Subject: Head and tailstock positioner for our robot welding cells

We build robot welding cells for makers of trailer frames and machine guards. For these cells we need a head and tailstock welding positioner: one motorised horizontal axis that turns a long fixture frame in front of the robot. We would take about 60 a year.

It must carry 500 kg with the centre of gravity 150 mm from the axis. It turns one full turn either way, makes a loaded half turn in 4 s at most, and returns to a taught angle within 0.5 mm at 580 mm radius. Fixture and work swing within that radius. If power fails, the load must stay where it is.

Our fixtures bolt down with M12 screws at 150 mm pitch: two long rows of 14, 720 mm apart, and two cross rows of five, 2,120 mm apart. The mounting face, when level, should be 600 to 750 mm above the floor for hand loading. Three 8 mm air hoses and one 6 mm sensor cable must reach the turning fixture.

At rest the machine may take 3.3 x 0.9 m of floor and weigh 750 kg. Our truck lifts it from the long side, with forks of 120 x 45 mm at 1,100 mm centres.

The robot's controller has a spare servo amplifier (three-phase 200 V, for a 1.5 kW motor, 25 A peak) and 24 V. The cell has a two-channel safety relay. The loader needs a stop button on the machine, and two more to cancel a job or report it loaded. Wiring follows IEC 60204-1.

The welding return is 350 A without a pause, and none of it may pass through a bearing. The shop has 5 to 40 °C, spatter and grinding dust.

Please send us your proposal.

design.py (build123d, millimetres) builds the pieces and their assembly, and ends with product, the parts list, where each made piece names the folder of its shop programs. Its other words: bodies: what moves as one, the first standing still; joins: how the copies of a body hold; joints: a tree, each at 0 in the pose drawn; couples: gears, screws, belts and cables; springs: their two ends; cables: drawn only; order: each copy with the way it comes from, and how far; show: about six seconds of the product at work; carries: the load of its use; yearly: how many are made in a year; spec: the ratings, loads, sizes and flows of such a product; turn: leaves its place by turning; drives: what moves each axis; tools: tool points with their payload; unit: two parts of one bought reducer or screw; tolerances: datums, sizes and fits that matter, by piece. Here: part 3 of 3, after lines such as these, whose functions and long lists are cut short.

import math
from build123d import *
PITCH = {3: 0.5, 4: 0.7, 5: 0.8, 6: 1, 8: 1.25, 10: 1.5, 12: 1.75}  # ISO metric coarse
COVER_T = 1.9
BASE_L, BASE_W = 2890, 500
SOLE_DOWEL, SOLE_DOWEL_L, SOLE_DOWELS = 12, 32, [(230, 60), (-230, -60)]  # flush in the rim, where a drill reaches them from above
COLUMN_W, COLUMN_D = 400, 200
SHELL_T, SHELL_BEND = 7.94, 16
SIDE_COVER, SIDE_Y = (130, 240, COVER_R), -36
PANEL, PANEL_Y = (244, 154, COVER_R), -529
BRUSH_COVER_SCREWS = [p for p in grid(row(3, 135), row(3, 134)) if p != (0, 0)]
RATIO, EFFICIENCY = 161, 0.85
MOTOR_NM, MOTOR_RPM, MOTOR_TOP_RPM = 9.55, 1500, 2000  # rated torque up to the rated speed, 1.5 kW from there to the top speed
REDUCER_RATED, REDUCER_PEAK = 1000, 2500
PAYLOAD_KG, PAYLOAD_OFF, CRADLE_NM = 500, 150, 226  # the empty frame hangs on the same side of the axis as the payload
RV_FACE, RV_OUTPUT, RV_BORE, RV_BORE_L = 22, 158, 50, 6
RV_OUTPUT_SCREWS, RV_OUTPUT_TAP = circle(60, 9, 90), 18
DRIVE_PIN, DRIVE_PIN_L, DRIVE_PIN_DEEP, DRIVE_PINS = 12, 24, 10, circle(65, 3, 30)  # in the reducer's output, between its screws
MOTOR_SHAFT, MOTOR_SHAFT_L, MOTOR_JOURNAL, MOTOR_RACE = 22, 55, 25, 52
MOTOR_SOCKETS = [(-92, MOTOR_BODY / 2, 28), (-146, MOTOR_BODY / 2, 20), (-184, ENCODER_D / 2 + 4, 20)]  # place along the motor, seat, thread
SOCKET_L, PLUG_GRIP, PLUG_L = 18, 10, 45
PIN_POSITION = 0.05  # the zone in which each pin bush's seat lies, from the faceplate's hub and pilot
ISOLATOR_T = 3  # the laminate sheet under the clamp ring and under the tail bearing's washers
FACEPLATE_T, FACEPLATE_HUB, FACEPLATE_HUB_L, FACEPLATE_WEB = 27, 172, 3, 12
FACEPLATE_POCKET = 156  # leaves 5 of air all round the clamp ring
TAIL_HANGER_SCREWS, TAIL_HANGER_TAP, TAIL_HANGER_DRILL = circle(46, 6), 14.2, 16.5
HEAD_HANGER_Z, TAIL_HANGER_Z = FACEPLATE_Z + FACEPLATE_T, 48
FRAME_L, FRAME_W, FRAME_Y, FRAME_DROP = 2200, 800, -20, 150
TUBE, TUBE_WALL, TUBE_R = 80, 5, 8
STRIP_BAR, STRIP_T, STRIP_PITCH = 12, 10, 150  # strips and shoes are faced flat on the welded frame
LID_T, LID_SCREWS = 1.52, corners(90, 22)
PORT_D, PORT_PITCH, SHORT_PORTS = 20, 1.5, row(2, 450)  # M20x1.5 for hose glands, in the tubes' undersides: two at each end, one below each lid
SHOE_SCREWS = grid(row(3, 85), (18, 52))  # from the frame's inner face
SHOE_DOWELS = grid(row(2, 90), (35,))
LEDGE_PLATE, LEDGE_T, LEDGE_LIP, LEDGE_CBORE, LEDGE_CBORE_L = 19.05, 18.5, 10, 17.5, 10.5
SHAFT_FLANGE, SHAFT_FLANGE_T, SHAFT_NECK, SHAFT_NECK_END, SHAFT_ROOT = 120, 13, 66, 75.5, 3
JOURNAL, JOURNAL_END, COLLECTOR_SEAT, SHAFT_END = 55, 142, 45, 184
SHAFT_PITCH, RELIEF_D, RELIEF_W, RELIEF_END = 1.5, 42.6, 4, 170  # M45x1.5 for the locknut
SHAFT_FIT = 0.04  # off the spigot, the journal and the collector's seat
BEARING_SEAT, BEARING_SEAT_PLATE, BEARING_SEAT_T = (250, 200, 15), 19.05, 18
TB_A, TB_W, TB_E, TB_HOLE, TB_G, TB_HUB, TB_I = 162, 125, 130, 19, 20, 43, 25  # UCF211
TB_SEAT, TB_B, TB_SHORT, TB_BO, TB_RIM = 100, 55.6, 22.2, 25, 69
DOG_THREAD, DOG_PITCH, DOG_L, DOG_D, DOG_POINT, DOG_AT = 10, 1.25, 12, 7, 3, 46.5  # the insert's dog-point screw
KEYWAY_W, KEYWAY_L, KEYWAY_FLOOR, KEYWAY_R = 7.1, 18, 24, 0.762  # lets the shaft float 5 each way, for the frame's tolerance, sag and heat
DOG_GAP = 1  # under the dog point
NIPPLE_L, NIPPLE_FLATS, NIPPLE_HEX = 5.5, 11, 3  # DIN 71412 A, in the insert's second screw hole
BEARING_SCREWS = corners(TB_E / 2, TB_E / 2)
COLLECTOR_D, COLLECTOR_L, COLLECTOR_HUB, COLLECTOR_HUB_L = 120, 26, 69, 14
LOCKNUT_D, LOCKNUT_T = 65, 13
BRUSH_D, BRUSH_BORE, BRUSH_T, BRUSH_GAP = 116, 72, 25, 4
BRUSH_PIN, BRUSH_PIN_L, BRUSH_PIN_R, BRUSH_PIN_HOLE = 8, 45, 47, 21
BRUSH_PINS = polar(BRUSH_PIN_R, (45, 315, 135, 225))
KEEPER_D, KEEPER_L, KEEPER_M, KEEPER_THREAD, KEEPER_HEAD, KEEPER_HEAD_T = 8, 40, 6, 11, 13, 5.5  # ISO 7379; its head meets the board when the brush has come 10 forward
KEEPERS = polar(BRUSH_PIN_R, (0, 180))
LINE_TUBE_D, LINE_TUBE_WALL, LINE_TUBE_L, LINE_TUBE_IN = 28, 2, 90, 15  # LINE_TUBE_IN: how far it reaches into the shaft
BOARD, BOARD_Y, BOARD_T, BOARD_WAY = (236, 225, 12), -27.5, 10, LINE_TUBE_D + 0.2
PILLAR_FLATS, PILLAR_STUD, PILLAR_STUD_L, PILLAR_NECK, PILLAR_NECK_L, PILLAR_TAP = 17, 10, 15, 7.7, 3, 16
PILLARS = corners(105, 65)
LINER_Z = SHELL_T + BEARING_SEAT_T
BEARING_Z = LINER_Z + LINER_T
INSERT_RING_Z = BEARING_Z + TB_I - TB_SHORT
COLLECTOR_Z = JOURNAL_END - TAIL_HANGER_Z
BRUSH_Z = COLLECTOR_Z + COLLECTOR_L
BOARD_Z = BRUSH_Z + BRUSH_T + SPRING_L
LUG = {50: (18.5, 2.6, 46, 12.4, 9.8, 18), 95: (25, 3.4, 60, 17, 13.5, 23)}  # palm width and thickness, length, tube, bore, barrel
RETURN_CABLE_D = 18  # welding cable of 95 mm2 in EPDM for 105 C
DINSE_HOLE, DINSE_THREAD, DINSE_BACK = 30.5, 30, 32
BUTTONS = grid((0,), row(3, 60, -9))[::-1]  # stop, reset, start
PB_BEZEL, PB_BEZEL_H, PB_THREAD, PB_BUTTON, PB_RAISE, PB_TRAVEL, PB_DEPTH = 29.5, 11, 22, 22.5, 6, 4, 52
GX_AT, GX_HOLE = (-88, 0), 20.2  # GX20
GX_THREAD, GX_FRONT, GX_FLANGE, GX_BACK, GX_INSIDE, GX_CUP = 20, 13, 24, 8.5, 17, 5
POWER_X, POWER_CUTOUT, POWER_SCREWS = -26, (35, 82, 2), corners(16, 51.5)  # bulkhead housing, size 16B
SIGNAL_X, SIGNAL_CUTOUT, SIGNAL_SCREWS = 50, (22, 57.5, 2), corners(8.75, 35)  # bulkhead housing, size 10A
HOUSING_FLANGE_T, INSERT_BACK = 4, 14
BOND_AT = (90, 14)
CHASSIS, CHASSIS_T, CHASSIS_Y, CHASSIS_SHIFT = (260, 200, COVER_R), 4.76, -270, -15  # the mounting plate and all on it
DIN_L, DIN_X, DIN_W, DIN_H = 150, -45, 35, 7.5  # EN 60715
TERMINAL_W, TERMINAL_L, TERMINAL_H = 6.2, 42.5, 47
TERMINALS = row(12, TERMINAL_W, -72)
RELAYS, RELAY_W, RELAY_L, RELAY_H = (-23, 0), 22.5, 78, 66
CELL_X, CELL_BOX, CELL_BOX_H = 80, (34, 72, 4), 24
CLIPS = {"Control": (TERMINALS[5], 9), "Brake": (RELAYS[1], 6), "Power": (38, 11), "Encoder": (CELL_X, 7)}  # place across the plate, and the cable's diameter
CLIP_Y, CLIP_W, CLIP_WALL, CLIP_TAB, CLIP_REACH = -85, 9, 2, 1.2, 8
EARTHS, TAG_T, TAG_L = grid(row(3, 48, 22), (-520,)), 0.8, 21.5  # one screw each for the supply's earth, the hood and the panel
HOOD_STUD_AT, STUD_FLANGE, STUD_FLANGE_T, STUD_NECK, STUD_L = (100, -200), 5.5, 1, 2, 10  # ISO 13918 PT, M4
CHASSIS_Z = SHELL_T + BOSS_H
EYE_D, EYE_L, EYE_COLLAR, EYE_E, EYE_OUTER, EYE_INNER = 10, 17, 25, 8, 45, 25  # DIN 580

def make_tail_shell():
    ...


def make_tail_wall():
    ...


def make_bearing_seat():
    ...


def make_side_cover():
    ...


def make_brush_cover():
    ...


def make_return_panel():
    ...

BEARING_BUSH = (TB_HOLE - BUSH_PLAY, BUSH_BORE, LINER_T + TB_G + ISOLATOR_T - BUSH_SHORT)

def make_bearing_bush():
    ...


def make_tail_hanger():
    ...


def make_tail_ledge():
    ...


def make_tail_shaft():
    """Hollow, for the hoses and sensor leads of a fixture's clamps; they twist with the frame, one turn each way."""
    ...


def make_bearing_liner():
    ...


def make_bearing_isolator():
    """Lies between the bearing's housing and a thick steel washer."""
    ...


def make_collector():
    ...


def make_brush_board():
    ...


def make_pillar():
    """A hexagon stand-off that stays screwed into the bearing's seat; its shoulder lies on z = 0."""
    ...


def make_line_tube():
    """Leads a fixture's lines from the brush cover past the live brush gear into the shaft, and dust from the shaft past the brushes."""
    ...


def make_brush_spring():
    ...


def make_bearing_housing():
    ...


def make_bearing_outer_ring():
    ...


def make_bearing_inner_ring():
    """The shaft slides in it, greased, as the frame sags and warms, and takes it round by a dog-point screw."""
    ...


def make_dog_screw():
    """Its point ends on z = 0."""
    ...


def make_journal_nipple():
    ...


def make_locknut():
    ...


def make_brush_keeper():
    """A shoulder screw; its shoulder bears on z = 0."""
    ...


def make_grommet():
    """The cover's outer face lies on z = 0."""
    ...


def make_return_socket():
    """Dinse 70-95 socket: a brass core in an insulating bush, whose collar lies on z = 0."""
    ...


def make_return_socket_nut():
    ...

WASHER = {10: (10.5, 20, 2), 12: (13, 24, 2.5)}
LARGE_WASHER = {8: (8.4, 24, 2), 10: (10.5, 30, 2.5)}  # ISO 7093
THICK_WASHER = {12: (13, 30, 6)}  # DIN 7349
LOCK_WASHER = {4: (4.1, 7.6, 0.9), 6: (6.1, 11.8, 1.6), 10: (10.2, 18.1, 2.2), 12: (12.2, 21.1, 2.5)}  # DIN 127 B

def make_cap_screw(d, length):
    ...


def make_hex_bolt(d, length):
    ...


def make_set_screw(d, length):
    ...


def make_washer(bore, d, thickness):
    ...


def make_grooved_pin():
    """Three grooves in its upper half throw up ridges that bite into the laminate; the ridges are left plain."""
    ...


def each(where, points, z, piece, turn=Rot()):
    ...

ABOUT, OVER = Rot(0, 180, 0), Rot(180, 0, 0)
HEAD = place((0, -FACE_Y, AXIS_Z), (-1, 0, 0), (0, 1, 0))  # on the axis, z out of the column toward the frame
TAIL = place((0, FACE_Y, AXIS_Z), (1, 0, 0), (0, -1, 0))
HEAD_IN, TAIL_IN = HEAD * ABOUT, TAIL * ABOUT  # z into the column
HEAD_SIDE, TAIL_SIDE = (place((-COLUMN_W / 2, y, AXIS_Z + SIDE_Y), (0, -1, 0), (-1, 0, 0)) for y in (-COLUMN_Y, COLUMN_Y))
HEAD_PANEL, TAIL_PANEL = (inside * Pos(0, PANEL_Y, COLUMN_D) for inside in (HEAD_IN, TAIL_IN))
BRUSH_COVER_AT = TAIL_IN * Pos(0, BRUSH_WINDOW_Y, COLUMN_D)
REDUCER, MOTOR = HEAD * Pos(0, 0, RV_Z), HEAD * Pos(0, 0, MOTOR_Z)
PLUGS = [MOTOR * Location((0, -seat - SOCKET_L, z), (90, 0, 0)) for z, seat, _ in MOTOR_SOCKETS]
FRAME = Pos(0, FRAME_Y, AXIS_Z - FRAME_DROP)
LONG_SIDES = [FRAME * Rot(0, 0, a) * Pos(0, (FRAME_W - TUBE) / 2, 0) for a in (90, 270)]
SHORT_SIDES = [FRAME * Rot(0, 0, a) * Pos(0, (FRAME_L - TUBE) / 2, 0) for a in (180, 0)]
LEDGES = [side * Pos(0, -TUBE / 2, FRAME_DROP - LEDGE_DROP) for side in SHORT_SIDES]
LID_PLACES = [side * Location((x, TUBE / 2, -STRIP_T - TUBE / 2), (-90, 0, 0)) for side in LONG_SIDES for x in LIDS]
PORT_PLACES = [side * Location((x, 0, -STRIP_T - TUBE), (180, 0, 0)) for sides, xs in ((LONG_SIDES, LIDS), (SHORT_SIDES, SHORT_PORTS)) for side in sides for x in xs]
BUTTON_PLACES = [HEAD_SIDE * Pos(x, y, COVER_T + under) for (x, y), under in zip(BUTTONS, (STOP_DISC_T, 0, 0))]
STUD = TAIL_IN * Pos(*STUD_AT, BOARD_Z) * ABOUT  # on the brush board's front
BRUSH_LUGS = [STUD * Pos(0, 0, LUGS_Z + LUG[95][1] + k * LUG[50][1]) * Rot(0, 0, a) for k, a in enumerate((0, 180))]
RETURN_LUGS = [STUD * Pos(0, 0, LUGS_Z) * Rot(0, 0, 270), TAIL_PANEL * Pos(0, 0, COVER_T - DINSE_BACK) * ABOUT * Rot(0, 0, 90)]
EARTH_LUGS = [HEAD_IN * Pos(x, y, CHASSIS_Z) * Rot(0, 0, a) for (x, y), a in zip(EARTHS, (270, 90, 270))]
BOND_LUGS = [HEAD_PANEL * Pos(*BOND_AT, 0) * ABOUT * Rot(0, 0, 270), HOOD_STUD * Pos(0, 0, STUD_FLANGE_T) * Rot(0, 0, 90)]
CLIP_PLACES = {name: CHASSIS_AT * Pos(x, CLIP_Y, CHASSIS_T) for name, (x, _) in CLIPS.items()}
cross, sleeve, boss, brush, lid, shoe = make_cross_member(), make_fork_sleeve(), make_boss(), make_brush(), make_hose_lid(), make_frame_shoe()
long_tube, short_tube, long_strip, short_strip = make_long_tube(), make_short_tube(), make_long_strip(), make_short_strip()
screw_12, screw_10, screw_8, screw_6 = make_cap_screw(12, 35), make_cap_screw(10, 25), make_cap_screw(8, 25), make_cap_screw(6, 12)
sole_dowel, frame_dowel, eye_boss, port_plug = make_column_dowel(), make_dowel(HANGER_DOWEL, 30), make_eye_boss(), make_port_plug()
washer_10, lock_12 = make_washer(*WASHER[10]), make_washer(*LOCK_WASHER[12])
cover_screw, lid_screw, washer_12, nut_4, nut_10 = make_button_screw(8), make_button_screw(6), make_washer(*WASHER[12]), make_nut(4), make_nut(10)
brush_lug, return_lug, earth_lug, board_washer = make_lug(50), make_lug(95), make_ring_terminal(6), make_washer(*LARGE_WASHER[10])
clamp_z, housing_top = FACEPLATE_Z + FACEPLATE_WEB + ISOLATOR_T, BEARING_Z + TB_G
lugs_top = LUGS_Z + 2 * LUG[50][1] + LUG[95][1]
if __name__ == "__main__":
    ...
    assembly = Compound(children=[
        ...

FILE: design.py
        TAIL_IN * make_tail_shell(),  # Tail shell-1
        TAIL_IN * Pos(0, 0, COLUMN_D - SHELL_T) * make_tail_wall(),  # Tail wall-1
        TAIL_IN * Pos(0, 0, SHELL_T) * make_bearing_seat(),  # Bearing seat-1
        TAIL_IN * Pos(0, 0, LINER_Z) * make_bearing_liner(),  # Bearing liner-1
        TAIL_IN * Pos(0, 0, BEARING_Z) * Rot(0, 0, 90) * make_bearing_housing(),  # Bearing housing-1
        TAIL_IN * Pos(0, 0, BEARING_Z + TB_I) * make_bearing_outer_ring(),  # Bearing outer ring-1
        TAIL_IN * Pos(0, 0, INSERT_RING_Z) * make_bearing_inner_ring(),  # Bearing inner ring-1
        TAIL_IN * Location((0, TB_RIM / 2, INSERT_RING_Z + DOG_AT), (-90, 0, 0)) * make_journal_nipple(),  # Journal nipple-1
        *each(TAIL_IN, BEARING_SCREWS, LINER_Z + BEARING_BUSH[2], make_bearing_bush(), OVER),  # Bearing bush
        *each(TAIL_IN, BEARING_SCREWS, housing_top, make_bearing_isolator()),  # Bearing isolator
        *each(TAIL_IN, BEARING_SCREWS, housing_top + ISOLATOR_T, make_washer(*THICK_WASHER[12])),  # Bearing washer
        *each(TAIL_IN, BEARING_SCREWS, housing_top + ISOLATOR_T + THICK_WASHER[12][2], make_cap_screw(12, 50)),  # Bearing screw
        TAIL * Pos(0, 0, TAIL_HANGER_Z) * make_tail_hanger(),  # Tail hanger-1
        LEDGES[1] * make_tail_ledge(),  # Tail ledge-1
        TAIL_IN * Pos(0, 0, -TAIL_HANGER_Z) * make_tail_shaft(),  # Tail shaft-1
        *each(TAIL_IN, TAIL_HANGER_SCREWS, SHAFT_FLANGE_T - TAIL_HANGER_Z, screw_10),  # Shaft screw
        TAIL_IN * Location((KEYWAY_FLOOR + DOG_GAP, 0, INSERT_RING_Z + DOG_AT), (0, 90, 0)) * make_dog_screw(),  # Dog screw-1
        TAIL_IN * Pos(0, 0, COLLECTOR_Z) * Rot(0, 0, 180) * make_collector(),  # Collector-1
        TAIL_IN * Location(((COLLECTOR_SEAT - SHAFT_FIT) / 2 + 12, 0, COLLECTOR_Z + COLLECTOR_HUB_L / 2), (0, 90, 0)) * make_set_screw(6, 12),  # Collector screw-1
        TAIL_IN * Pos(0, 0, BRUSH_Z) * make_locknut(),  # Locknut-1
        *[TAIL_IN * Pos(0, 0, BRUSH_Z) * Rot(0, 0, a) * brush for a in (0, 180)],  # Brush
        *each(TAIL_IN, BRUSH_PINS, BOARD_Z + BOARD_T - BRUSH_PIN_L, make_grooved_pin()),  # Brush pin
        *each(TAIL_IN, BRUSH_PINS, BRUSH_Z + BRUSH_T, make_brush_spring()),  # Brush spring
        *each(TAIL_IN, KEEPERS, BRUSH_Z + BRUSH_T, make_brush_keeper()),  # Brush keeper
        TAIL_IN * Pos(0, 0, BOARD_Z) * make_brush_board(),  # Brush board-1
        TAIL_IN * Pos(0, 0, SHAFT_END - TAIL_HANGER_Z - LINE_TUBE_IN) * make_line_tube(),  # Line tube-1
        *each(TAIL_IN, PILLARS, LINER_Z, make_pillar()),  # Pillar
        *each(TAIL_IN, PILLARS, BOARD_Z + BOARD_T, make_washer(*LARGE_WASHER[8])),  # Pillar washer
        *each(TAIL_IN, PILLARS, BOARD_Z + BOARD_T + LARGE_WASHER[8][2], screw_8),  # Pillar screw
        STUD * Pos(0, 0, -BOARD_T - LARGE_WASHER[10][2]) * OVER * make_hex_bolt(10, 45),  # Return stud-1
        *[STUD * Pos(0, 0, z) * board_washer for z in (-BOARD_T - LARGE_WASHER[10][2], 0)],  # Board washer
        STUD * Pos(0, 0, lugs_top) * washer_10,  # Stud washer-1
        *[at * brush_lug for at in BRUSH_LUGS],  # Brush lug
        *[at * return_lug for at in RETURN_LUGS],  # Return lug
        *[STUD * Pos(0, 0, z) * nut_10 for z in (LARGE_WASHER[10][2], lugs_top + WASHER[10][2])],  # Stud nut
        TAIL_PANEL * make_return_panel(),  # Return panel-1
        TAIL_PANEL * Pos(0, 0, COVER_T) * make_return_socket(),  # Return socket-1
        TAIL_PANEL * make_return_socket_nut(),  # Return socket nut-1
        RETURN_LUGS[1] * Pos(0, 0, LUG[95][1]) * washer_10,  # Socket washer-1
        RETURN_LUGS[1] * Pos(0, 0, LUG[95][1] + WASHER[10][2]) * make_washer(*LOCK_WASHER[10]),  # Socket lock washer-1
        RETURN_LUGS[1] * Pos(0, 0, LUG[95][1] + WASHER[10][2] + LOCK_WASHER[10][2]) * make_hex_bolt(10, 20),  # Socket bolt-1
        TAIL_SIDE * make_side_cover(),  # Side cover-1
        BRUSH_COVER_AT * make_brush_cover(),  # Brush cover-1
        TAIL_IN * Pos(0, 0, COLUMN_D + COVER_T) * make_grommet(),  # Line grommet-1
        *each(BRUSH_COVER_AT, BRUSH_COVER_SCREWS, COVER_T, cover_screw),  # Cover screw
        *[at * Pos(0, 0, -STRIP_T - TUBE / 2) * long_tube for at in LONG_SIDES],  # Long tube
        *[at * Pos(0, 0, -STRIP_T - TUBE / 2) * short_tube for at in SHORT_SIDES],  # Short tube
        *[at * long_strip for at in LONG_SIDES],  # Long strip
        *[at * short_strip for at in SHORT_SIDES],  # Short strip
        *[at * shoe for at in LEDGES],  # Frame shoe
        *[at * lid for at in LID_PLACES],  # Hose lid
        *[c for at in LID_PLACES for c in each(at, LID_SCREWS, LID_T, lid_screw)],  # Lid screw
        *[at * port_plug for at in PORT_PLACES],  # Port plug
        *[c for at in LEDGES for c in each(at, SHOE_DOWELS, -LEDGE_T, frame_dowel)],  # Frame dowel
        *[c for at in LEDGES for c in each(at, SHOE_SCREWS, LEDGE_CBORE_L - LEDGE_T, screw_10, OVER)],  # Ledge screw
    ])


# ---- product

def copies(name, *numbers):
    """copies("Pin", 3): the first three; copies("Pin", 4, 6): the fourth to the sixth."""
    return [f"{name}-{k}" for k in range(numbers[0] if len(numbers) > 1 else 1, numbers[-1] + 1)]


def made(material, finish, *names, **more):
    return {name: {"folder": name.lower().replace(" ", "_"), "material": material, "finish": finish, **more} for name in names}


def standard(size, finish, *names):
    return {name: {"bought": size, "finish": finish} for name in names}


def unit(name, material, finish, grams, *threads):
    return {"bought": name, "material": material, "finish": finish, "grams": grams, **({"threads": list(threads)} if threads else {})}


def thread(d, pitch, start, end, male=False):
    return {"male": male, "d": d, "pitch": pitch, "from": list(start), "to": list(end)}


def socket_thread(z, seat, d):
    return thread(d, 1.5, (0, -seat - SOCKET_L, z), (0, -seat - 4, z), male=True)


def point(where, x=0, y=0, z=0):
    return [round(v, 2) for v in (where * Pos(x, y, z)).position]


def way(where, at, toward):
    """A point of a cable's run, and its direction there."""
    return ["ground", point(where, *at), [round(v, 3) for v in ((where * Pos(*toward)).position - where.position).normalized()]]


def clipped(name):
    """A cable's way through its clip."""
    return [way(CLIP_PLACES[name], (0, y, CLIPS[name][1] / 2 + CLIP_WALL), NY) for y in (CLIP_W / 2, -CLIP_W / 2)]


def cable(d, finish, *through):
    return {"d": d, "finish": finish, "through": list(through)}


def put(names, toward=None, travel=60, **more):
    step = {"put": [names] if isinstance(names, str) else names, **more}
    return {**step, "from": toward, "travel": travel} if toward else step


def group(name, *steps):
    return {"group": name, "steps": list(steps)}


STEEL, FRAME_STEEL, SHEET, LAMINATE = "mild steel S235", "structural steel S355", "steel DC01", "phenolic laminate"
GREY, BLUE, YELLOW, BLACK, BROWN = "#6c6d72 paint", "#3488d8 paint", "#d2d43a paint", "blackened steel", "#ad8d5f paint"
REDUCER_UNIT = f"RV-100N cycloidal reducer, ratio {RATIO}, {REDUCER_RATED} N m rated, {REDUCER_PEAK} N m peak, with three pin holes in its output and its input gear"
MOTOR_UNIT = (f"AC servo motor 130 flange, 200 V 1500 W, {MOTOR_NM} N m at {MOTOR_RPM} rpm, {MOTOR_TOP_RPM} rpm at most, 9 A, "
              "with 24 V 16 N m brake, thermal sensor and 17 bit multi-turn encoder")
BEARING_UNIT = "flanged bearing unit UCF211, shaft 55, bolts 130 apart, sliding insert"
STOP_UNIT = "emergency stop button 22 mm, IEC 60947-5-5, latching, twist to release, red 40 mm mushroom head, yellow 60 mm disc, 2 NC direct-opening, 24 V"
BUTTON_UNIT = "industrial push button 22 mm, momentary, raised, 1 NO + 1 NC, 24 V"
POWER_UNIT = "heavy-duty bulkhead connector 16B, male, 6 poles + earth, 400 V 35 A"
SIGNAL_UNIT = "heavy-duty bulkhead connector 10A, 10 poles + screen, 16 A"
CONTROL_UNIT = "keyed round panel socket M20x1 with its nut, 12 pins, 250 V 5 A"
RETURN_UNIT = "insulated welding cable panel socket Dinse 70-95, keyed, 500 A at 60% duty"
PX, NX, PY, NY, PZ, NZ = [1, 0, 0], [-1, 0, 0], [0, 1, 0], [0, -1, 0], [0, 0, 1], [0, 0, -1]
CONTROLS, SWITCHES = ("stop", "reset", "start"), (("Stop", STOP_UNIT), ("Button", BUTTON_UNIT))
# With the frame on edge, payload and frame ask 962 N m. The motor gives 1307 at welding speeds, and holds that load with 63% of its rated torque;
# the reducer's rating, a mean over its life, is the lower one, and whole turns use three quarters of it.
STANDING_NM = round(PAYLOAD_KG * 9.81 * PAYLOAD_OFF / 1000 + CRADLE_NM)
RATED = min(round(MOTOR_NM * RATIO * EFFICIENCY), REDUCER_RATED)
TERMINAL_Z = CHASSIS_Z + CHASSIS_T + TERMINAL_H - 20
RELAY_Z = TERMINAL_Z - 5
PLUG_END, TAG_END = (0, 0, PLUG_L - PLUG_GRIP), (TAG_L, 0, 2)
EARTH_WIRE = (3.6, "#8fb51f rubber")
INSERT_Z = COLUMN_D + COVER_T - INSERT_BACK
REDUCER_PARTS = ["Reducer case-1", "Reducer carrier-1", "Reducer seal-1", *copies("Reducer bearing", 2), *copies("Reducer disc", 2), *copies("Reducer crank", 3)]
RAIL_BLOCKS = [*copies("Terminal", len(TERMINALS)), *copies("Brake relay", 2), *copies("End clamp", 2)]
MOTOR_PARTS = ["Motor housing-1", "Motor stator-1", "Motor rotor-1", *copies("Motor bearing", 2), "Motor brake-1", "Motor encoder-1"]

product = {
    "name": "Head and tailstock welding positioner, 500 kg",
    "yearly": 60,
    "pieces": {
        **made(STEEL, GREY, "Base rail", "Rail cap", "Cross member", "Fork sleeve", "Foot", "Column pad", "Deck"),
        **made(STEEL, BLUE, "Foot plate", "Top plate", "Eye boss", "Head shell", "Head wall", "Reducer seat", "Boss", "Tail shell", "Tail wall"),
        **made(STEEL, BLUE, "Bearing seat", threads=[thread(PILLAR_STUD, PITCH[PILLAR_STUD], (x, y, BEARING_SEAT_T), (x, y, 0)) for x, y in PILLARS]),
        **made(FRAME_STEEL, YELLOW, "Long tube", "Short tube"),
        **made(FRAME_STEEL, BROWN, "Long strip", "Short strip"),  # a land of 40 round each thread stays bare, for the welding current
        **made(FRAME_STEEL, "bright steel", "Frame shoe"),
        **made(STEEL, "#5c5a5f paint", "Head hanger", "Tail hanger"),
        **made(SHEET, "#5c5a5f paint", "Hanger lid"),
        **made(STEEL, "bright steel", "Head ledge", "Tail ledge"),
        **made("steel C45", BLACK, "Faceplate", "Clamp ring", "Motor adapter", "Tail shaft"),
        **made(SHEET, YELLOW, "Hood", "Side cover", "Brush cover", "Connector panel", "Return panel", "Hose lid"),
        **made(SHEET, "#77737a paint", "Button plate"),
        **made(STEEL, "zinc steel", "Mounting plate"),

        **made(STEEL, "zinc steel", "Pillar", threads=[thread(PILLAR_STUD, PITCH[PILLAR_STUD], (0, 0, -PILLAR_NECK_L), (0, 0, -PILLAR_STUD_L), male=True)]),
        **made(LAMINATE, "#8a5a2b plastic", "Insulating disc", "Insulating ring", "Faceplate bush", "Pin bush", "Bearing bush", "Bearing isolator", "Bearing liner",
               "Brush board", "Line tube"),
        **made("brass C360", "brass", "Collector"),
        **made("stainless steel 304", "stainless steel", "Brush spring"),
        "Reducer case": unit(REDUCER_UNIT, "steel", BLACK, 3400),
        "Reducer carrier": unit(REDUCER_UNIT, "steel", "bright steel", 4200,
                                *[thread(12, PITCH[12], (x, y, RV_FACE), (x, y, RV_FACE - RV_OUTPUT_TAP)) for x, y in RV_OUTPUT_SCREWS]),
        "Reducer bearing": unit(REDUCER_UNIT, "bearing steel 100Cr6", "bright steel", 420),
        "Reducer seal": unit(REDUCER_UNIT, "rubber NBR", "black rubber", 30),
        "Reducer disc": unit(REDUCER_UNIT, "bearing steel 100Cr6", "bright steel", 1180),
        "Reducer crank": unit(REDUCER_UNIT, "case-hardening steel 16MnCr5", "bright steel", 390),
        "Input gear": unit(REDUCER_UNIT, "case-hardening steel 16MnCr5", "bright steel", 360),
        "Motor housing": unit(MOTOR_UNIT, "aluminium", "black paint", 2050, socket_thread(*MOTOR_SOCKETS[0])),
        "Motor stator": unit(MOTOR_UNIT, "electrical steel and copper", "copper", 3450),
        "Motor rotor": unit(MOTOR_UNIT, "steel", "bright steel", 2700, thread(6, 1, (0, 0, MOTOR_SHAFT_L), (0, 0, MOTOR_SHAFT_L - 20))),
        "Motor bearing": unit(MOTOR_UNIT, "bearing steel 100Cr6", "bright steel", 130),
        "Motor brake": unit(MOTOR_UNIT, "steel", "black paint", 1700, socket_thread(*MOTOR_SOCKETS[1])),
        "Motor encoder": unit(MOTOR_UNIT, "aluminium", "red paint", 240, socket_thread(*MOTOR_SOCKETS[2])),
        "Power plug": unit("keyed servo power plug, 4 poles, 500 V 30 A", "aluminium", "#5d6444 paint", 70,
                           thread(MOTOR_SOCKETS[0][2], 1.5, (0, 0, -PLUG_GRIP), (0, 0, 0))),
        "Brake plug": unit("keyed servo brake plug, 2 poles, 24 V 5 A", "aluminium", "#5d6444 paint", 35,
                           thread(MOTOR_SOCKETS[1][2], 1.5, (0, 0, -PLUG_GRIP), (0, 0, 0))),
        "Encoder plug": unit("keyed servo encoder plug, 10 poles, screened", "aluminium", "#5d6444 paint", 35,
                             thread(MOTOR_SOCKETS[2][2], 1.5, (0, 0, -PLUG_GRIP), (0, 0, 0))),
        "Motor key": unit("parallel key DIN6885 A 6 x 6 x 32, steel C45", "steel C45", "bright steel", 8.68),
        "Shaft seal": unit("rotary shaft seal 40 x 62 x 7, type A, nbr", "rubber", "black rubber", 27.1),
        "Grease plug": unit("screw plug DIN908 M10x1, steel, hexagon socket 5", STEEL, "zinc steel", 7.3, thread(10, 1, (0, 0, -1.5), (0, 0, -8), male=True)),
        "Plug ring": unit("flat sealing ring DIN 7603 10 x 14 x 1, copper, for M10", "copper, annealed", "copper", 0.64),
        "Draw ring": unit("flat sealing ring DIN 7603 6 x 10 x 1, copper, for M6", "copper, annealed", "copper", 0.43),
        "Bearing housing": unit(BEARING_UNIT, "cast iron", "green paint", 2450),
        "Bearing outer ring": unit(BEARING_UNIT, "bearing steel 100Cr6", "bright steel", 578),
        "Bearing inner ring": unit(BEARING_UNIT, "bearing steel 100Cr6", "bright steel", 472,
                                   *[thread(DOG_THREAD, DOG_PITCH, (u * JOURNAL / 2, v * JOURNAL / 2, DOG_AT), (u * TB_RIM / 2, v * TB_RIM / 2, DOG_AT))
                                     for u, v in ((1, 0), (0, 1))]),
        "Journal nipple": unit("grease nipple M10x1.25, DIN 71412 A, straight", "steel", "zinc steel", 7,
                               thread(DOG_THREAD, DOG_PITCH, (0, 0, 0), (0, 0, -NIPPLE_L), male=True)),
        "Dog screw": unit("dog-point set screw M10x1.25 x 12 with locking patch", "steel", BLACK, 5,
                          thread(DOG_THREAD, DOG_PITCH, (0, 0, DOG_POINT), (0, 0, DOG_L), male=True)),
        "Locknut": unit("self-locking shaft nut GUK M45x1.5", "steel", "zinc steel", 150, thread(COLLECTOR_SEAT, SHAFT_PITCH, (0, 0, 0), (0, 0, LOCKNUT_T))),
        "Brush": unit("copper-graphite earthing brush segment 116 x 72 x 25, 200 A, with 50 mm2 braid and an M6 insert", "copper graphite", "#4a3b35 plastic", 375,
                      thread(KEEPER_M, PITCH[KEEPER_M], (*KEEPERS[0], BRUSH_T), (*KEEPERS[0], BRUSH_T - KEEPER_THREAD - 1))),
        "Brush keeper": unit("shoulder screw 8 x 40, M6, ISO 7379, 12.9", "steel", BLACK, 23,
                             thread(KEEPER_M, PITCH[KEEPER_M], (0, 0, -2.6), (0, 0, -KEEPER_THREAD), male=True)),
        "Line grommet": unit("rubber grommet for a 35 mm hole, 35 x 28, 2 mm panel", "rubber", "black rubber", 5.3),
        "Port plug": unit("blanking plug M20x1.5, hexagon socket 8", "brass, nickel plated", "nickel", 26, thread(PORT_D, PORT_PITCH, (0, 0, 0), (0, 0, -6), male=True)),
        "Drive pin": unit(f"hardened dowel pin {DRIVE_PIN} m6 x {DRIVE_PIN_L}, steel, ISO 8734", "bearing steel 100Cr6", "bright steel", 21),
        "Column dowel": unit(f"hardened dowel pin {SOLE_DOWEL} m6 x {SOLE_DOWEL_L} with M6 draw thread, steel, ISO 8735", "bearing steel 100Cr6", "bright steel", 26),
        "Brush pin": unit("grooved pin ISO 8745 8 x 45", "steel", "bright steel", 17.5),
        "Brush lug": unit("bare ring terminal 50 mm2, M10", "copper, tinned", "tin", 16.5),
        "Return lug": unit("bare ring terminal 95 mm2, M10", "copper, tinned", "tin", 41),
        "Return socket": unit(RETURN_UNIT, "brass in a bakelite bush", "black plastic", 140, thread(DINSE_THREAD, 1.5, (0, 0, -1), (0, 0, -18), male=True),
                              thread(10, 1.5, (0, 0, -DINSE_BACK), (0, 0, 19 - DINSE_BACK))),
        "Return socket nut": unit(RETURN_UNIT, "bakelite", "black plastic", 8, thread(DINSE_THREAD, 1.5, (0, 0, 0), (0, 0, -8))),
        **{f"{kind} barrel": unit(name, "pa66", "black plastic", 12, thread(PB_THREAD, 1.5, (0, 0, -1), (0, 0, -14), male=True)) for kind, name in SWITCHES},
        **{f"{kind} nut": unit(name, "pa66", "grey plastic", 3, thread(PB_THREAD, 1.5, (0, 0, -COVER_T), (0, 0, -COVER_T - 5))) for kind, name in SWITCHES},
        **{f"{kind} contacts": unit(name, "pa66", "grey plastic", 30) for kind, name in SWITCHES},
        "Stop button": unit(STOP_UNIT, "pc", "#e0102a plastic", 11),
        "Stop disc": unit(STOP_UNIT, "pa66", "#f4d01e plastic", 2),
        "Reset button": unit(BUTTON_UNIT, "pc", "#f4ef28 plastic", 2.5),
        "Start button": unit(BUTTON_UNIT, "pc", "#22dd2c plastic", 2.5),
        "Power housing": unit(POWER_UNIT, "aluminium", "#6b6a6e paint", 115),
        "Power insert": unit(POWER_UNIT, "pc", "#a3a3a6 plastic", 95),
        "Signal housing": unit(SIGNAL_UNIT, "aluminium", "#46454a paint", 60),
        "Signal insert": unit(SIGNAL_UNIT, "pc", "black plastic", 40),
        "Control socket": unit(CONTROL_UNIT, "zinc alloy, nickel plated", "nickel", 19.5, thread(GX_THREAD, 1, (0, 0, 0), (0, 0, GX_FRONT), male=True)),
        "Control socket nut": unit(CONTROL_UNIT, "brass, nickel plated", "nickel", 2.4, thread(GX_THREAD, 1, (0, 0, 0), (0, 0, 2))),
        "Top hat rail": unit(f"top hat rail EN 60715 35 x 7.5, {DIN_L} long", "steel", "zinc steel", 52),
        "Terminal": unit("rail terminal block 4 mm2, 32 A, clip-on", "pa66", "grey plastic", 9),
        "End clamp": unit("rail end clamp 9.5, clip-on", "pa66", "grey plastic", 9),
        "Brake relay": unit("force-guided relay EN 61810-3, 24 V coil, 2 NO + 2 NC 6 A, with varistor, on a clip-on rail socket", "pa66", "#3a6ea5 plastic", 85),
        "Battery box": unit("encoder battery box with 3.6 V ER14505 cell, blocking diode and resettable fuse", "ABS", "black plastic", 45),
        **{f"{name} clip": unit(f"rubber-lined P-clip DIN 3016 for a cable of {d}, band {CLIP_W}, M4", "steel", "zinc steel", 4) for name, (_, d) in CLIPS.items()},
        "Hood stud": unit("weld stud M4 x 10, ISO 13918 PT, steel 4.8, copper plated", "steel", "copper", 0.88,
                          thread(4, PITCH[4], (0, 0, STUD_NECK), (0, 0, STUD_L), male=True)),
        "Earth terminal": unit("crimp ring terminal M6, 1.5-2.5 mm2", "copper, tinned", "tin", 1.1),
        "Bond terminal": unit("crimp ring terminal M4, 1.5-2.5 mm2", "copper, tinned", "tin", 0.8),
        "Earth lock washer": unit("split lock washer M6, pressed flat", "spring steel", "zinc steel", 0.9),
        "Bond lock washer": unit("split lock washer M4, pressed flat", "spring steel", "zinc steel", 0.2),
        "Socket lock washer": unit("split lock washer M10, pressed flat", "spring steel", "zinc steel", 2.5),
        "Column lock washer": unit("split lock washer M12, pressed flat", "spring steel", "zinc steel", 3.8),
        "Bearing washer": unit("thick washer DIN 7349 M12, 13 x 30 x 6", "steel", "zinc steel", 27),
        "Pillar washer": unit("large washer M8, 8.4 x 24 x 2", STEEL, "zinc steel", 6.2),
        "Board washer": unit("large washer M10, 10.5 x 30 x 2.5", "brass", "brass", 13),
        "Lifting eye": unit("eye bolt DIN580 M10, 230 kg, steel C15E, zinc-plated", "forged steel C15E", "zinc steel", 93,
                            thread(EYE_D, PITCH[EYE_D], (0, 0, -EYE_L), (0, 0, 0), male=True)),
        # The blackened cap screws are set with threadlocker; those of reducer, adapter, motor and faceplate are class 12.9, all others 8.8.
        # Faceplate screws, 90 N m: 40 MPa on the insulating ring, and 3000 N m by friction, more than the peak; should that slip, the drive pins catch within 0.1 degrees.
        # Bearing screws, 40 N m: 40 MPa on the isolators, and 10 kN by friction against the tail's 3 kN.
        # Column and hanger screws, 80 N m; shaft and ledge screws, 45 N m.
        **standard("ISO4762 M12x35", "zinc steel", "Column screw"),
        **standard("ISO4762 M12x40", BLACK, "Faceplate screw"),
        **standard("ISO4762 M12x35", BLACK, "Hanger screw"),
        **standard("ISO4762 M12x50", BLACK, "Bearing screw"),
        **standard("ISO4762 M10x25", BLACK, "Shaft screw", "Ledge screw"),
        **standard("ISO4762 M8x25", BLACK, "Motor screw"),
        **standard("ISO4762 M8x35", BLACK, "Reducer screw"),
        **standard("ISO4762 M8x45", BLACK, "Adapter screw"),
        **standard("ISO4762 M8x25", "zinc steel", "Pillar screw"),
        **standard("ISO4762 M6x30", BLACK, "Draw screw"),
        **standard("ISO4762 M6x12", "zinc steel", "Mounting screw", "Earth screw"),
        **standard("ISO4762 M4x12", "zinc steel", "Power screw"),
        **standard("ISO4762 M3x10", "zinc steel", "Signal screw"),
        **standard("ISO7380 M4x8", "zinc steel", "Side screw", "Panel screw", "Hood screw", "Cover screw", "Battery box screw", "Bond screw", "Hanger lid screw"),
        **standard("ISO7380 M4x6", "zinc steel", "Lid screw", "Rail screw", "Clip screw"),
        **standard("ISO4017 M10x45", "brass", "Return stud"),
        **standard("ISO4017 M10x20", "brass", "Socket bolt"),
        **standard("ISO4026 M6x12", BLACK, "Collector screw"),
        **standard("ISO4032 M10", "brass", "Stud nut"),
        **standard("ISO4032 M4", "zinc steel", "Power nut", "Bond nut"),
        **standard("ISO4032 M3", "zinc steel", "Signal nut"),
        **standard("ISO7089 M12", "zinc steel", "Column washer", "Hanger washer"),
        **standard("ISO7089 M10", "brass", "Stud washer", "Socket washer"),
        **standard("ISO2338 10x30", "bright steel", "Hanger dowel", "Frame dowel"),
        **standard("ORING 174x3", "black rubber", "Case ring"),
        **standard("ORING 110x2.5", "black rubber", "Motor ring"),
        **standard("ORING 50x2.5", "black rubber", "Output ring"),
    },
    "bodies": {
        "ground": ["Base rail-1"],
        "frame": ["Reducer carrier-1", *copies("Reducer disc", 2), *copies("Reducer crank", 3), "Output ring-1", "Insulating disc-1", "Faceplate-1",
                  *copies("Drive pin", 3), *copies("Pin bush", 3), *copies("Faceplate bush", 9), "Insulating ring-1", "Clamp ring-1", *copies("Faceplate screw", 9),
                  *copies("Hanger dowel", 2), *copies("Hanger washer", 6), *copies("Hanger screw", 6), "Hanger lid-1", *copies("Hanger lid screw", 4),
                  "Head hanger-1", "Head ledge-1", "Tail hanger-1", "Tail ledge-1", "Tail shaft-1", *copies("Shaft screw", 6), "Bearing inner ring-1", "Dog screw-1",
                  "Journal nipple-1", "Collector-1", "Collector screw-1", "Locknut-1",
                  *copies("Long tube", 2), *copies("Short tube", 2), *copies("Long strip", 2), *copies("Short strip", 2), *copies("Frame shoe", 2),
                  *copies("Hose lid", 4), *copies("Lid screw", 16), *copies("Port plug", 8), *copies("Frame dowel", 4), *copies("Ledge screw", 12)],
        "rotor": ["Motor rotor-1", "Motor key-1", "Input gear-1", "Draw ring-1", "Draw screw-1"],
        **{f"{name} button": [f"{name.title()} button-1"] for name in CONTROLS},
    },
    # Welds are MAG fillet or butt welds, ground flush on the columns' outsides; the hood's stud is a capacitor-discharge weld.
    # Foot plates, bearing seat and ledges are machined loose, and stay screwed to the jig while their weldment is welded and stress relieved.
    # After that, base and frame are faced whole on the router's table, and the head column, lying on its back, has the reducer's seat cut from outside in
    # one set-up of the mill. The columns are shimmed and shifted into line and screwed down; then each dowel hole is drilled and reamed from above, through
    # rim and pad together. Drills and taps run on into the piece beneath. The programs show each piece by itself
    "joins": [
        *[[rail, other, "weld"] for rail in copies("Base rail", 2) for other in [*copies("Cross member", 6), *copies("Fork sleeve", 2), "Deck-1"]],
        *[[f"Base rail-{1 + k // 2}", f"Rail cap-{k + 1}", "weld"] for k in range(4)],
        *[[f"Base rail-{2 - k // 3}", f"Foot-{k + 1}", "weld"] for k in range(6)],
        *[[f"Base rail-{2 - k % 2}", f"Column pad-{k + 1}", "weld"] for k in range(4)],
        *[[f"Column dowel-{k + 1}", piece, "press"] for k in range(4) for piece in (f"Column pad-{k + 1}", f"Foot plate-{1 + k // 2}")],
        *[[f"{end} {side}-1", f"{plate}-{k}", "weld"] for k, end in ((1, "Head"), (2, "Tail")) for side in ("shell", "wall") for plate in ("Foot plate", "Top plate")],
        ["Head shell-1", "Head wall-1", "weld"], ["Tail shell-1", "Tail wall-1", "weld"], ["Head wall-1", "Reducer seat-1", "weld"],
        ["Tail shell-1", "Bearing seat-1", "weld"],
        *[["Head wall-1", boss, "weld"] for boss in copies("Boss", 7)],
        *[[f"Top plate-{1 + k // 2}", f"Eye boss-{k + 1}", "weld"] for k in range(4)],
        ["Hood-1", "Hood stud-1", "weld"],
        ["Head hanger-1", "Head ledge-1", "weld"], ["Tail hanger-1", "Tail ledge-1", "weld"],
        *[[long, short, "weld"] for long in copies("Long tube", 2) for short in copies("Short tube", 2)],
        *[[f"{tube} tube-{k}", f"{bar}-{k}", "weld"] for k in (1, 2) for tube, bar in (("Long", "Long strip"), ("Short", "Short strip"), ("Short", "Frame shoe"))],
        *[[pin, "Reducer carrier-1", "press"] for pin in copies("Drive pin", 3)],
        *[[piece, "Faceplate-1", "press"] for piece in [*copies("Pin bush", 3), *copies("Hanger dowel", 2)]],
        *[[f"Frame dowel-{k + 1}", ("Head ledge-1", "Tail ledge-1")[k // 2], "press"] for k in range(4)],
        *[[pin, "Brush board-1", "press"] for pin in copies("Brush pin", 4)],
        ["Line tube-1", "Brush board-1", "glue"],  # epoxy
        ["Shaft seal-1", "Motor adapter-1", "press"],
        *[[block, "Top hat rail-1", "snap"] for block in RAIL_BLOCKS],
    ],
    "joints": [  # the frame turns inside the robot's fenced cell, whose doors are in the stop circuit; the cell is reset and started from outside the fence
        {"name": "turn", "type": "hinge", "on": "ground", "moves": "frame", "at": point(HEAD), "axis": PY, "range": [-360, 360]},
        {"name": "motor", "type": "hinge", "on": "ground", "moves": "rotor", "at": point(MOTOR), "axis": PY},
        *[{"name": name, "type": "slide", "on": "ground", "moves": f"{name} button", "at": point(at), "axis": PX, "range": [0, PB_TRAVEL]}
          for name, at in zip(CONTROLS, BUTTON_PLACES)],
    ],
    "couples": [{"follows": "motor", "drive": "turn", "ratio": RATIO, "between": ["Input gear-1", "Reducer crank-1"], "unit": True}],
    "drives": [{"joint": "turn", "by": ["Motor stator-1", "Motor rotor-1"], "rated": RATED, "peak": REDUCER_PEAK, "speed": round(6 * MOTOR_TOP_RPM / RATIO), "brake": True}],
    "tools": [{"on": "Long strip-1", "at": point(FRAME), "payload_kg": PAYLOAD_KG}],
    "springs": [{"copy": f"Brush spring-{k + 1}", "from": ["ground", point(TAIL_IN, x, y, BRUSH_Z + BRUSH_T)], "to": ["ground", point(TAIL_IN, x, y, BOARD_Z)]}
                for k, (x, y) in enumerate(BRUSH_PINS)],
    # The amplifier, its breaker and the fused 24 V supply stand in the robot's controller; its cables end at the connector panel.
    # Rails: motor, 3 x 200 V from the amplifier, 9 A rated and 25 A peak, power connector 1-3 (35 A), 4 x 2.5 mm2 with earth, to the power plug (30 A).
    #   Brake, 24 V 0.9 A from the controller, power connector 4-5, each pole through a closing contact of both brake relays in series, to the brake plug.
    #   One relay's coil lies between power pin 6, the amplifier's brake output, and pin 5, 0 V; the other's on control pins 9-10, an output of the cell's
    #   safety relay, in a cable of its own. Either drops the brake. Their opening contacts, in series on control pins 11-12, are that relay's feedback loop:
    #   the cell cannot be reset while one of them sticks.
    #   Encoder and motor temperature, 5 V 0.2 A from the amplifier, signal connector, screened pairs through the battery box (3.6 V, keeps the
    #   turn count) to the encoder plug.
    #   Controls, 24 V 0.2 A, control socket, 12 x 0.5 mm2 to the terminals: 1-4 the stop button's two opening contacts, in the two channels of the cell's
    #   safety relay, which takes the amplifier's torque off and drops both brake relays; 5 +24 V, 8 0 V; 6 and 7 plain inputs of the controller, by which the
    #   loader cancels the job (yellow) or reports it loaded (green). Neither button resets the stop circuit or moves the axis: a reported job starts only
    #   when the doors are shut and the cell is reset and started from outside.
    #   Earth, 2.5 mm2, power connector to a screw of its own in the column; from two more screws to the hood's stud and to the connector panel.
    #   Welding return, 350 A, frame, tail shaft, collector, two brushes, 2 x 50 mm2, stud, 95 mm2, return socket; insulated from both columns and from earth.
    "cables": [
        cable(11, "orange rubber", way(PLUGS[0], PLUG_END, PZ), *clipped("Power"), way(HEAD_IN, (20, -430, 45), (-0.4, -1, 0.3)),
              way(HEAD_IN, (POWER_X, PANEL_Y + 20, INSERT_Z), PZ)),
        cable(6, "black rubber", way(PLUGS[1], PLUG_END, PZ), way(HEAD_IN, (-26, -175, 205), NZ), way(HEAD_IN, (RELAYS[0] + 5, -175, 100), NZ),
              way(HEAD_IN, (RELAYS[0] + 5, CHASSIS_Y + RELAY_L / 2, RELAY_Z), NY)),
        cable(6, "black rubber", way(HEAD_IN, (RELAYS[1], CHASSIS_Y - RELAY_L / 2, RELAY_Z), NY), *clipped("Brake"), way(HEAD_IN, (POWER_X, -470, 40), NY),
              way(HEAD_IN, (POWER_X, PANEL_Y - 5, 110), PZ), way(HEAD_IN, (POWER_X, PANEL_Y, INSERT_Z), PZ)),
        cable(4, "black rubber", way(HEAD_IN, (RELAYS[1] - 6, CHASSIS_Y - RELAY_L / 2, RELAY_Z + 6), NY),
              way(HEAD_IN, (sum(RELAYS) / 2 - 7, CHASSIS_Y - RELAY_L / 2 - 16, RELAY_Z + 6), NX), way(HEAD_IN, (RELAYS[0] - 8, CHASSIS_Y - RELAY_L / 2, RELAY_Z + 6), PY)),
        cable(4, "grey rubber", way(HEAD_IN, (TERMINALS[8], CHASSIS_Y + TERMINAL_L / 2, TERMINAL_Z), PY),
              way(HEAD_IN, ((TERMINALS[8] + RELAYS[0] - 6) / 2, CHASSIS_Y + RELAY_L / 2 + 16, TERMINAL_Z), PX),
              way(HEAD_IN, (RELAYS[0] - 6, CHASSIS_Y + RELAY_L / 2, RELAY_Z), NY)),
        cable(7, "green rubber", way(PLUGS[2], PLUG_END, PZ), way(HEAD_IN, (45, -170, 220), NZ), way(HEAD_IN, (CELL_X, -180, 95), NZ),
              way(HEAD_IN, (CELL_X, CHASSIS_Y + CELL_BOX[1] / 2, CHASSIS_Z + 15), NY)),
        cable(7, "green rubber", way(HEAD_IN, (CELL_X, CHASSIS_Y - CELL_BOX[1] / 2, CHASSIS_Z + 15), NY), *clipped("Encoder"), way(HEAD_IN, (65, -460, 45), NY),
              way(HEAD_IN, (SIGNAL_X, PANEL_Y, INSERT_Z), PZ)),
        *[cable(5, "grey rubber", way(at, (10 * s, -14, -PB_DEPTH + 2), NZ), way(HEAD_IN, (x, y + SIDE_Y - 45, COLUMN_D / 2 + 10 * s), NY),
                way(HEAD_IN, (x, -175, COLUMN_D / 2 + 10 * s), NY), way(HEAD_IN, (terminal, CHASSIS_Y + TERMINAL_L / 2, TERMINAL_Z), NY))
          for at, (_, y), x, s, terminal in zip(BUTTON_PLACES, BUTTONS, (-112, -120, -124), (1, -1, 1), TERMINALS[6::-3])],
        cable(9, "grey rubber", way(HEAD_IN, (TERMINALS[5], CHASSIS_Y - TERMINAL_L / 2, TERMINAL_Z), NY), *clipped("Control"), way(HEAD_IN, (-80, -460, 45), NY),
              way(HEAD_IN, (GX_AT[0], PANEL_Y, COLUMN_D - GX_BACK - GX_CUP), PZ)),
        cable(*EARTH_WIRE, way(EARTH_LUGS[0], TAG_END, PX), way(HEAD_IN, (POWER_X, -615, 85), PZ), way(HEAD_IN, (POWER_X, PANEL_Y - 25, INSERT_Z), PZ)),
        cable(*EARTH_WIRE, way(EARTH_LUGS[1], TAG_END, PX), way(HEAD_IN, (40, -440, 90), (0.5, 1, 0.5)), way(HEAD_IN, (115, -260, 130), PY),
              way(HEAD_IN, (115, -170, 220), PZ), way(BOND_LUGS[1], TAG_END, NX)),
        cable(*EARTH_WIRE, way(EARTH_LUGS[2], TAG_END, PX), way(HEAD_IN, (80, -615, 85), PZ), way(HEAD_IN, (BOND_AT[0], -585, 170), (0, 1, 1.5)),
              way(BOND_LUGS[0], TAG_END, NX)),
        *[cable(9, "copper", way(TAIL_IN, (s * BRUSH_D / 2 * math.sqrt(0.5), -BRUSH_D / 2 * math.sqrt(0.5), BRUSH_Z + 14), (s, -1, 0)),
                way(TAIL_IN, (s * 72, -83, BRUSH_Z + 22), NY), way(lug, (LUG[50][2] - LUG[50][0] / 2, 0, LUG[50][3] / 2), NX))
          for s, lug in zip((-1, 1), BRUSH_LUGS)],
        cable(RETURN_CABLE_D, "black rubber", way(RETURN_LUGS[0], (LUG[95][2] - LUG[95][0] / 2, 0, LUG[95][3] / 2), PX), way(TAIL_IN, (0, -330, 55), NY),
              way(RETURN_LUGS[1], (LUG[95][2] - LUG[95][0] / 2, 0, LUG[95][3] / 2), NX)),
    ],
    "order": [
        group("base", put("Base rail-1"), put(copies("Cross member", 6), PX), put(copies("Fork sleeve", 2), PX, 130), put("Base rail-2", PX, 130),
              put(["Rail cap-1", "Rail cap-3"], NY), put(["Rail cap-2", "Rail cap-4"], PY), put(copies("Foot", 6), NZ), put(copies("Column pad", 4), PZ),
              put("Deck-1", PZ)),
        group("head top", put("Top plate-1"), put(copies("Eye boss", 2), NZ)),
        group("tail top", put("Top plate-2"), put(copies("Eye boss", 3, 4), NZ)),
        group("head column", put("Foot plate-1"), put("Head shell-1", PZ), put("Head wall-1", PY), put("Reducer seat-1", PY), put(copies("Boss", 7), NY, 220),
              put("@head top", PZ)),
        group("tail column", put("Foot plate-2"), put("Tail shell-1", PZ), put("Bearing seat-1", PY, 220), put("Tail wall-1", PY), put("@tail top", PZ)),
        group("head bracket", put("Head hanger-1"), put("Head ledge-1", PY)),
        group("tail bracket", put("Tail hanger-1"), put("Tail ledge-1", NY)),
        group("frame", put("Long tube-1"), put(copies("Short tube", 2), PX), put("Long tube-2", PX), put(copies("Long strip", 2), PZ), put(copies("Short strip", 2), PZ),
              put(copies("Frame shoe", 2), NZ)),
        group("reducer", put(REDUCER_PARTS), put(copies("Drive pin", 3), PY)),  # the anvil stands under the carrier's posts, between the spur gears
        group("faceplate", put("Faceplate-1"), put(copies("Pin bush", 3), PY), put(copies("Hanger dowel", 2), PY)),
        group("adapter", put("Motor adapter-1"), put("Shaft seal-1", PY)),
        group("motor", put(MOTOR_PARTS), put("Motor key-1", PZ, 20), put("Input gear-1", PY, 70), put("Draw ring-1", PY), put("Draw screw-1", PY, 40),
              put("Motor ring-1", PY, 90)),
        group("terminals", put("Mounting plate-1"), put("Top hat rail-1", NY), put(copies("Rail screw", 2), NY),
              *[put(block, NY) for block in RAIL_BLOCKS],
              put("Battery box-1", NY), put(copies("Battery box screw", 2), NY), put([f"{name} clip-1" for name in CLIPS], NY), put(copies("Clip screw", 4), NY)),
        group("hood", put("Hood-1"), put("Hood stud-1", PY, 130), put("Bond terminal-2", PY, 130), put("Bond lock washer-2", PY, 130), put("Bond nut-2", PY, 130)),
        group("buttons", put("Button plate-1"), put("Stop disc-1", NX), put(["Stop barrel-1", "Stop button-1"], NX), put(["Button barrel-1", "Reset button-1"], NX),
              put(["Button barrel-2", "Start button-1"], NX),
              put(["Stop nut-1", *copies("Button nut", 2)], PX), put(["Stop contacts-1", *copies("Button contacts", 2)], PX)),
        group("connectors", put("Connector panel-1"), put(["Power housing-1", "Power insert-1"], NY), put(["Signal housing-1", "Signal insert-1"], NY),
              put([*copies("Power screw", 4), *copies("Signal screw", 4), "Bond screw-1"], NY), put(["Bond terminal-1", "Control socket-1"], PY),
              put("Bond lock washer-1", PY),
              put([*copies("Power nut", 4), *copies("Signal nut", 4), "Bond nut-1"], PY), put("Control socket nut-1", NY)),
        group("headstock", put("@head column"), put("@reducer", PY, 80), put(copies("Reducer screw", 16), PY),
              put("Case ring-1", path=[[0, -30, 0], [0, 0, -20], [0, -200, 0]]),
              put("@adapter", path=[[0, -35, 0], [0, 0, -20], [0, -200, 0]]), put(copies("Adapter screw", 8), NY, 200), put("@motor", NY, 200),
              put(copies("Motor screw", 4), NY, 220),
              put(copies("Plug ring", 3), NY, 220), put(copies("Grease plug", 3), NY, 220),
              put("Output ring-1", PY), put("Insulating disc-1", PY), put("@faceplate", PY), put("Insulating ring-1", PY),
              put(copies("Faceplate bush", 9), PY), put("Clamp ring-1", PY), put(copies("Faceplate screw", 9), PY),
              put("@head bracket", PY), put(copies("Hanger washer", 6), PY), put(copies("Hanger screw", 6), PY), put("Hanger lid-1", PY),
              put(copies("Hanger lid screw", 4), PY),
              put("@terminals", NY, 320), put(copies("Mounting screw", 4), NY, 220), put(copies("Earth terminal", 3), NY, 220),
              put(copies("Earth lock washer", 3), NY, 220), put(copies("Earth screw", 3), NY, 220),
              put("@buttons", NX, 80), put(copies("Side screw", 4), NX), put("@connectors", NY), put(copies("Panel screw", 6), NY),
              put(["Power plug-1", "Brake plug-1", "Encoder plug-1"], path=[[0, 0, -25], [0, 0, -40], [0, -150, 0]]), put("@hood", NY, 130),
              put(copies("Hood screw", 8), NY, 130), put(copies("Lifting eye", 2), PZ)),
        group("tail spindle", put("@tail bracket"), put("Tail shaft-1", PY), put(copies("Shaft screw", 6), PY, 200)),
        group("brush gear", put("Brush board-1"), put("Line tube-1", PY), put(copies("Brush pin", 4), NY), put(copies("Brush spring", 4), NY), put(copies("Brush", 2), NY),
              put(copies("Brush keeper", 2), PY), put("Board washer-1", PY), put("Return stud-1", PY), put("Board washer-2", NY), put("Stud nut-1", NY),
              put("Return lug-1", NY), put("Brush lug-1", NY), put("Brush lug-2", NY), put("Stud washer-1", NY), put("Stud nut-2", NY)),
        group("return", put("Return panel-1"), put("Return socket-1", PY), put("Return socket nut-1", NY), put("Return lug-2", NY), put("Socket washer-1", NY),
              put("Socket lock washer-1", NY), put("Socket bolt-1", NY)),
        group("bearing", put(["Bearing housing-1", "Bearing outer ring-1", "Bearing inner ring-1"]), put("Journal nipple-1", PZ, 20)),
        group("brush cover", put("Brush cover-1"), put("Line grommet-1", PY)),
        group("tailstock", put("@tail column"), put("Bearing liner-1", PY, 200), put("@bearing", PY, 200), put(copies("Bearing bush", 4), PY, 200),
              put(copies("Bearing isolator", 4), PY, 200), put(copies("Bearing washer", 4), PY, 200), put(copies("Bearing screw", 4), PY, 200), put("@tail spindle", NY, 160),
              put("Dog screw-1", NX, 200), put("Collector-1", PY, 130), put("Locknut-1", PY, 100), put("Collector screw-1", NX, 200), put(copies("Pillar", 4), PY, 200),
              put("@brush gear", path=[[0, 36.5, 0], [0, 0, 14], [0, 120, 0]]), put(copies("Pillar washer", 4), PY), put(copies("Pillar screw", 4), PY),
              put("@return", PY), put(copies("Panel screw", 7, 12), PY),
              put("@brush cover", PY), put(copies("Cover screw", 8), PY), put("Side cover-1", NX), put(copies("Side screw", 5, 8), NX),
              put(copies("Lifting eye", 3, 4), PZ)),
        put("@base"), put("@headstock", PZ), put("@tailstock", PZ), put(copies("Column washer", 8), PZ), put(copies("Column lock washer", 8), PZ),
        put(copies("Column screw", 8), PZ), put(copies("Column dowel", 4), PZ), put(copies("Frame dowel", 4), PZ),
        put("@frame", path=[[0, 0, 15], [0, 20, 0], [0, 0, 450]]), put(copies("Ledge screw", 12), NZ), put(copies("Port plug", 8), NZ),
        put(copies("Hose lid", 2), NX), put(copies("Hose lid", 3, 4), PX), put(copies("Lid screw", 8), NX), put(copies("Lid screw", 9, 16), PX),
    ],
    "show": [{"move": {"start": PB_TRAVEL}, "seconds": 0.2}, {"move": {"start": 0}, "seconds": 0.2}, {"move": {"turn": -45}, "seconds": 0.8},
             {"move": {"turn": 135}, "seconds": 2.5}, {"move": {"turn": 360}, "seconds": 3.1}],
    "tolerances": {"Faceplate": {"general": "ISO 2768-mK", "datums": [[FACEPLATE_POCKET / 2, 0, 0], [RV_BORE / 2, 0, FACEPLATE_WEB / 2]],
                                 "features": [{"at": point(Pos(x, y, FACEPLATE_WEB / 2)), "size": "H7", "position": PIN_POSITION} for x, y in DRIVE_PINS]}},
    "carries": [{"on": copies("Long strip", 2), "newtons": 4905}],
    "spec": {"grams": 650000, "size": [FRAME_W, BASE_L, None], "volts": 200, "watts": 1500,  # the mass is an estimate
             "loads": [{"joint": "turn", "newton_metres": STANDING_NM}], "mates": [["Long strip-1", "M12"], ["Short strip-1", "M12"]]},
}
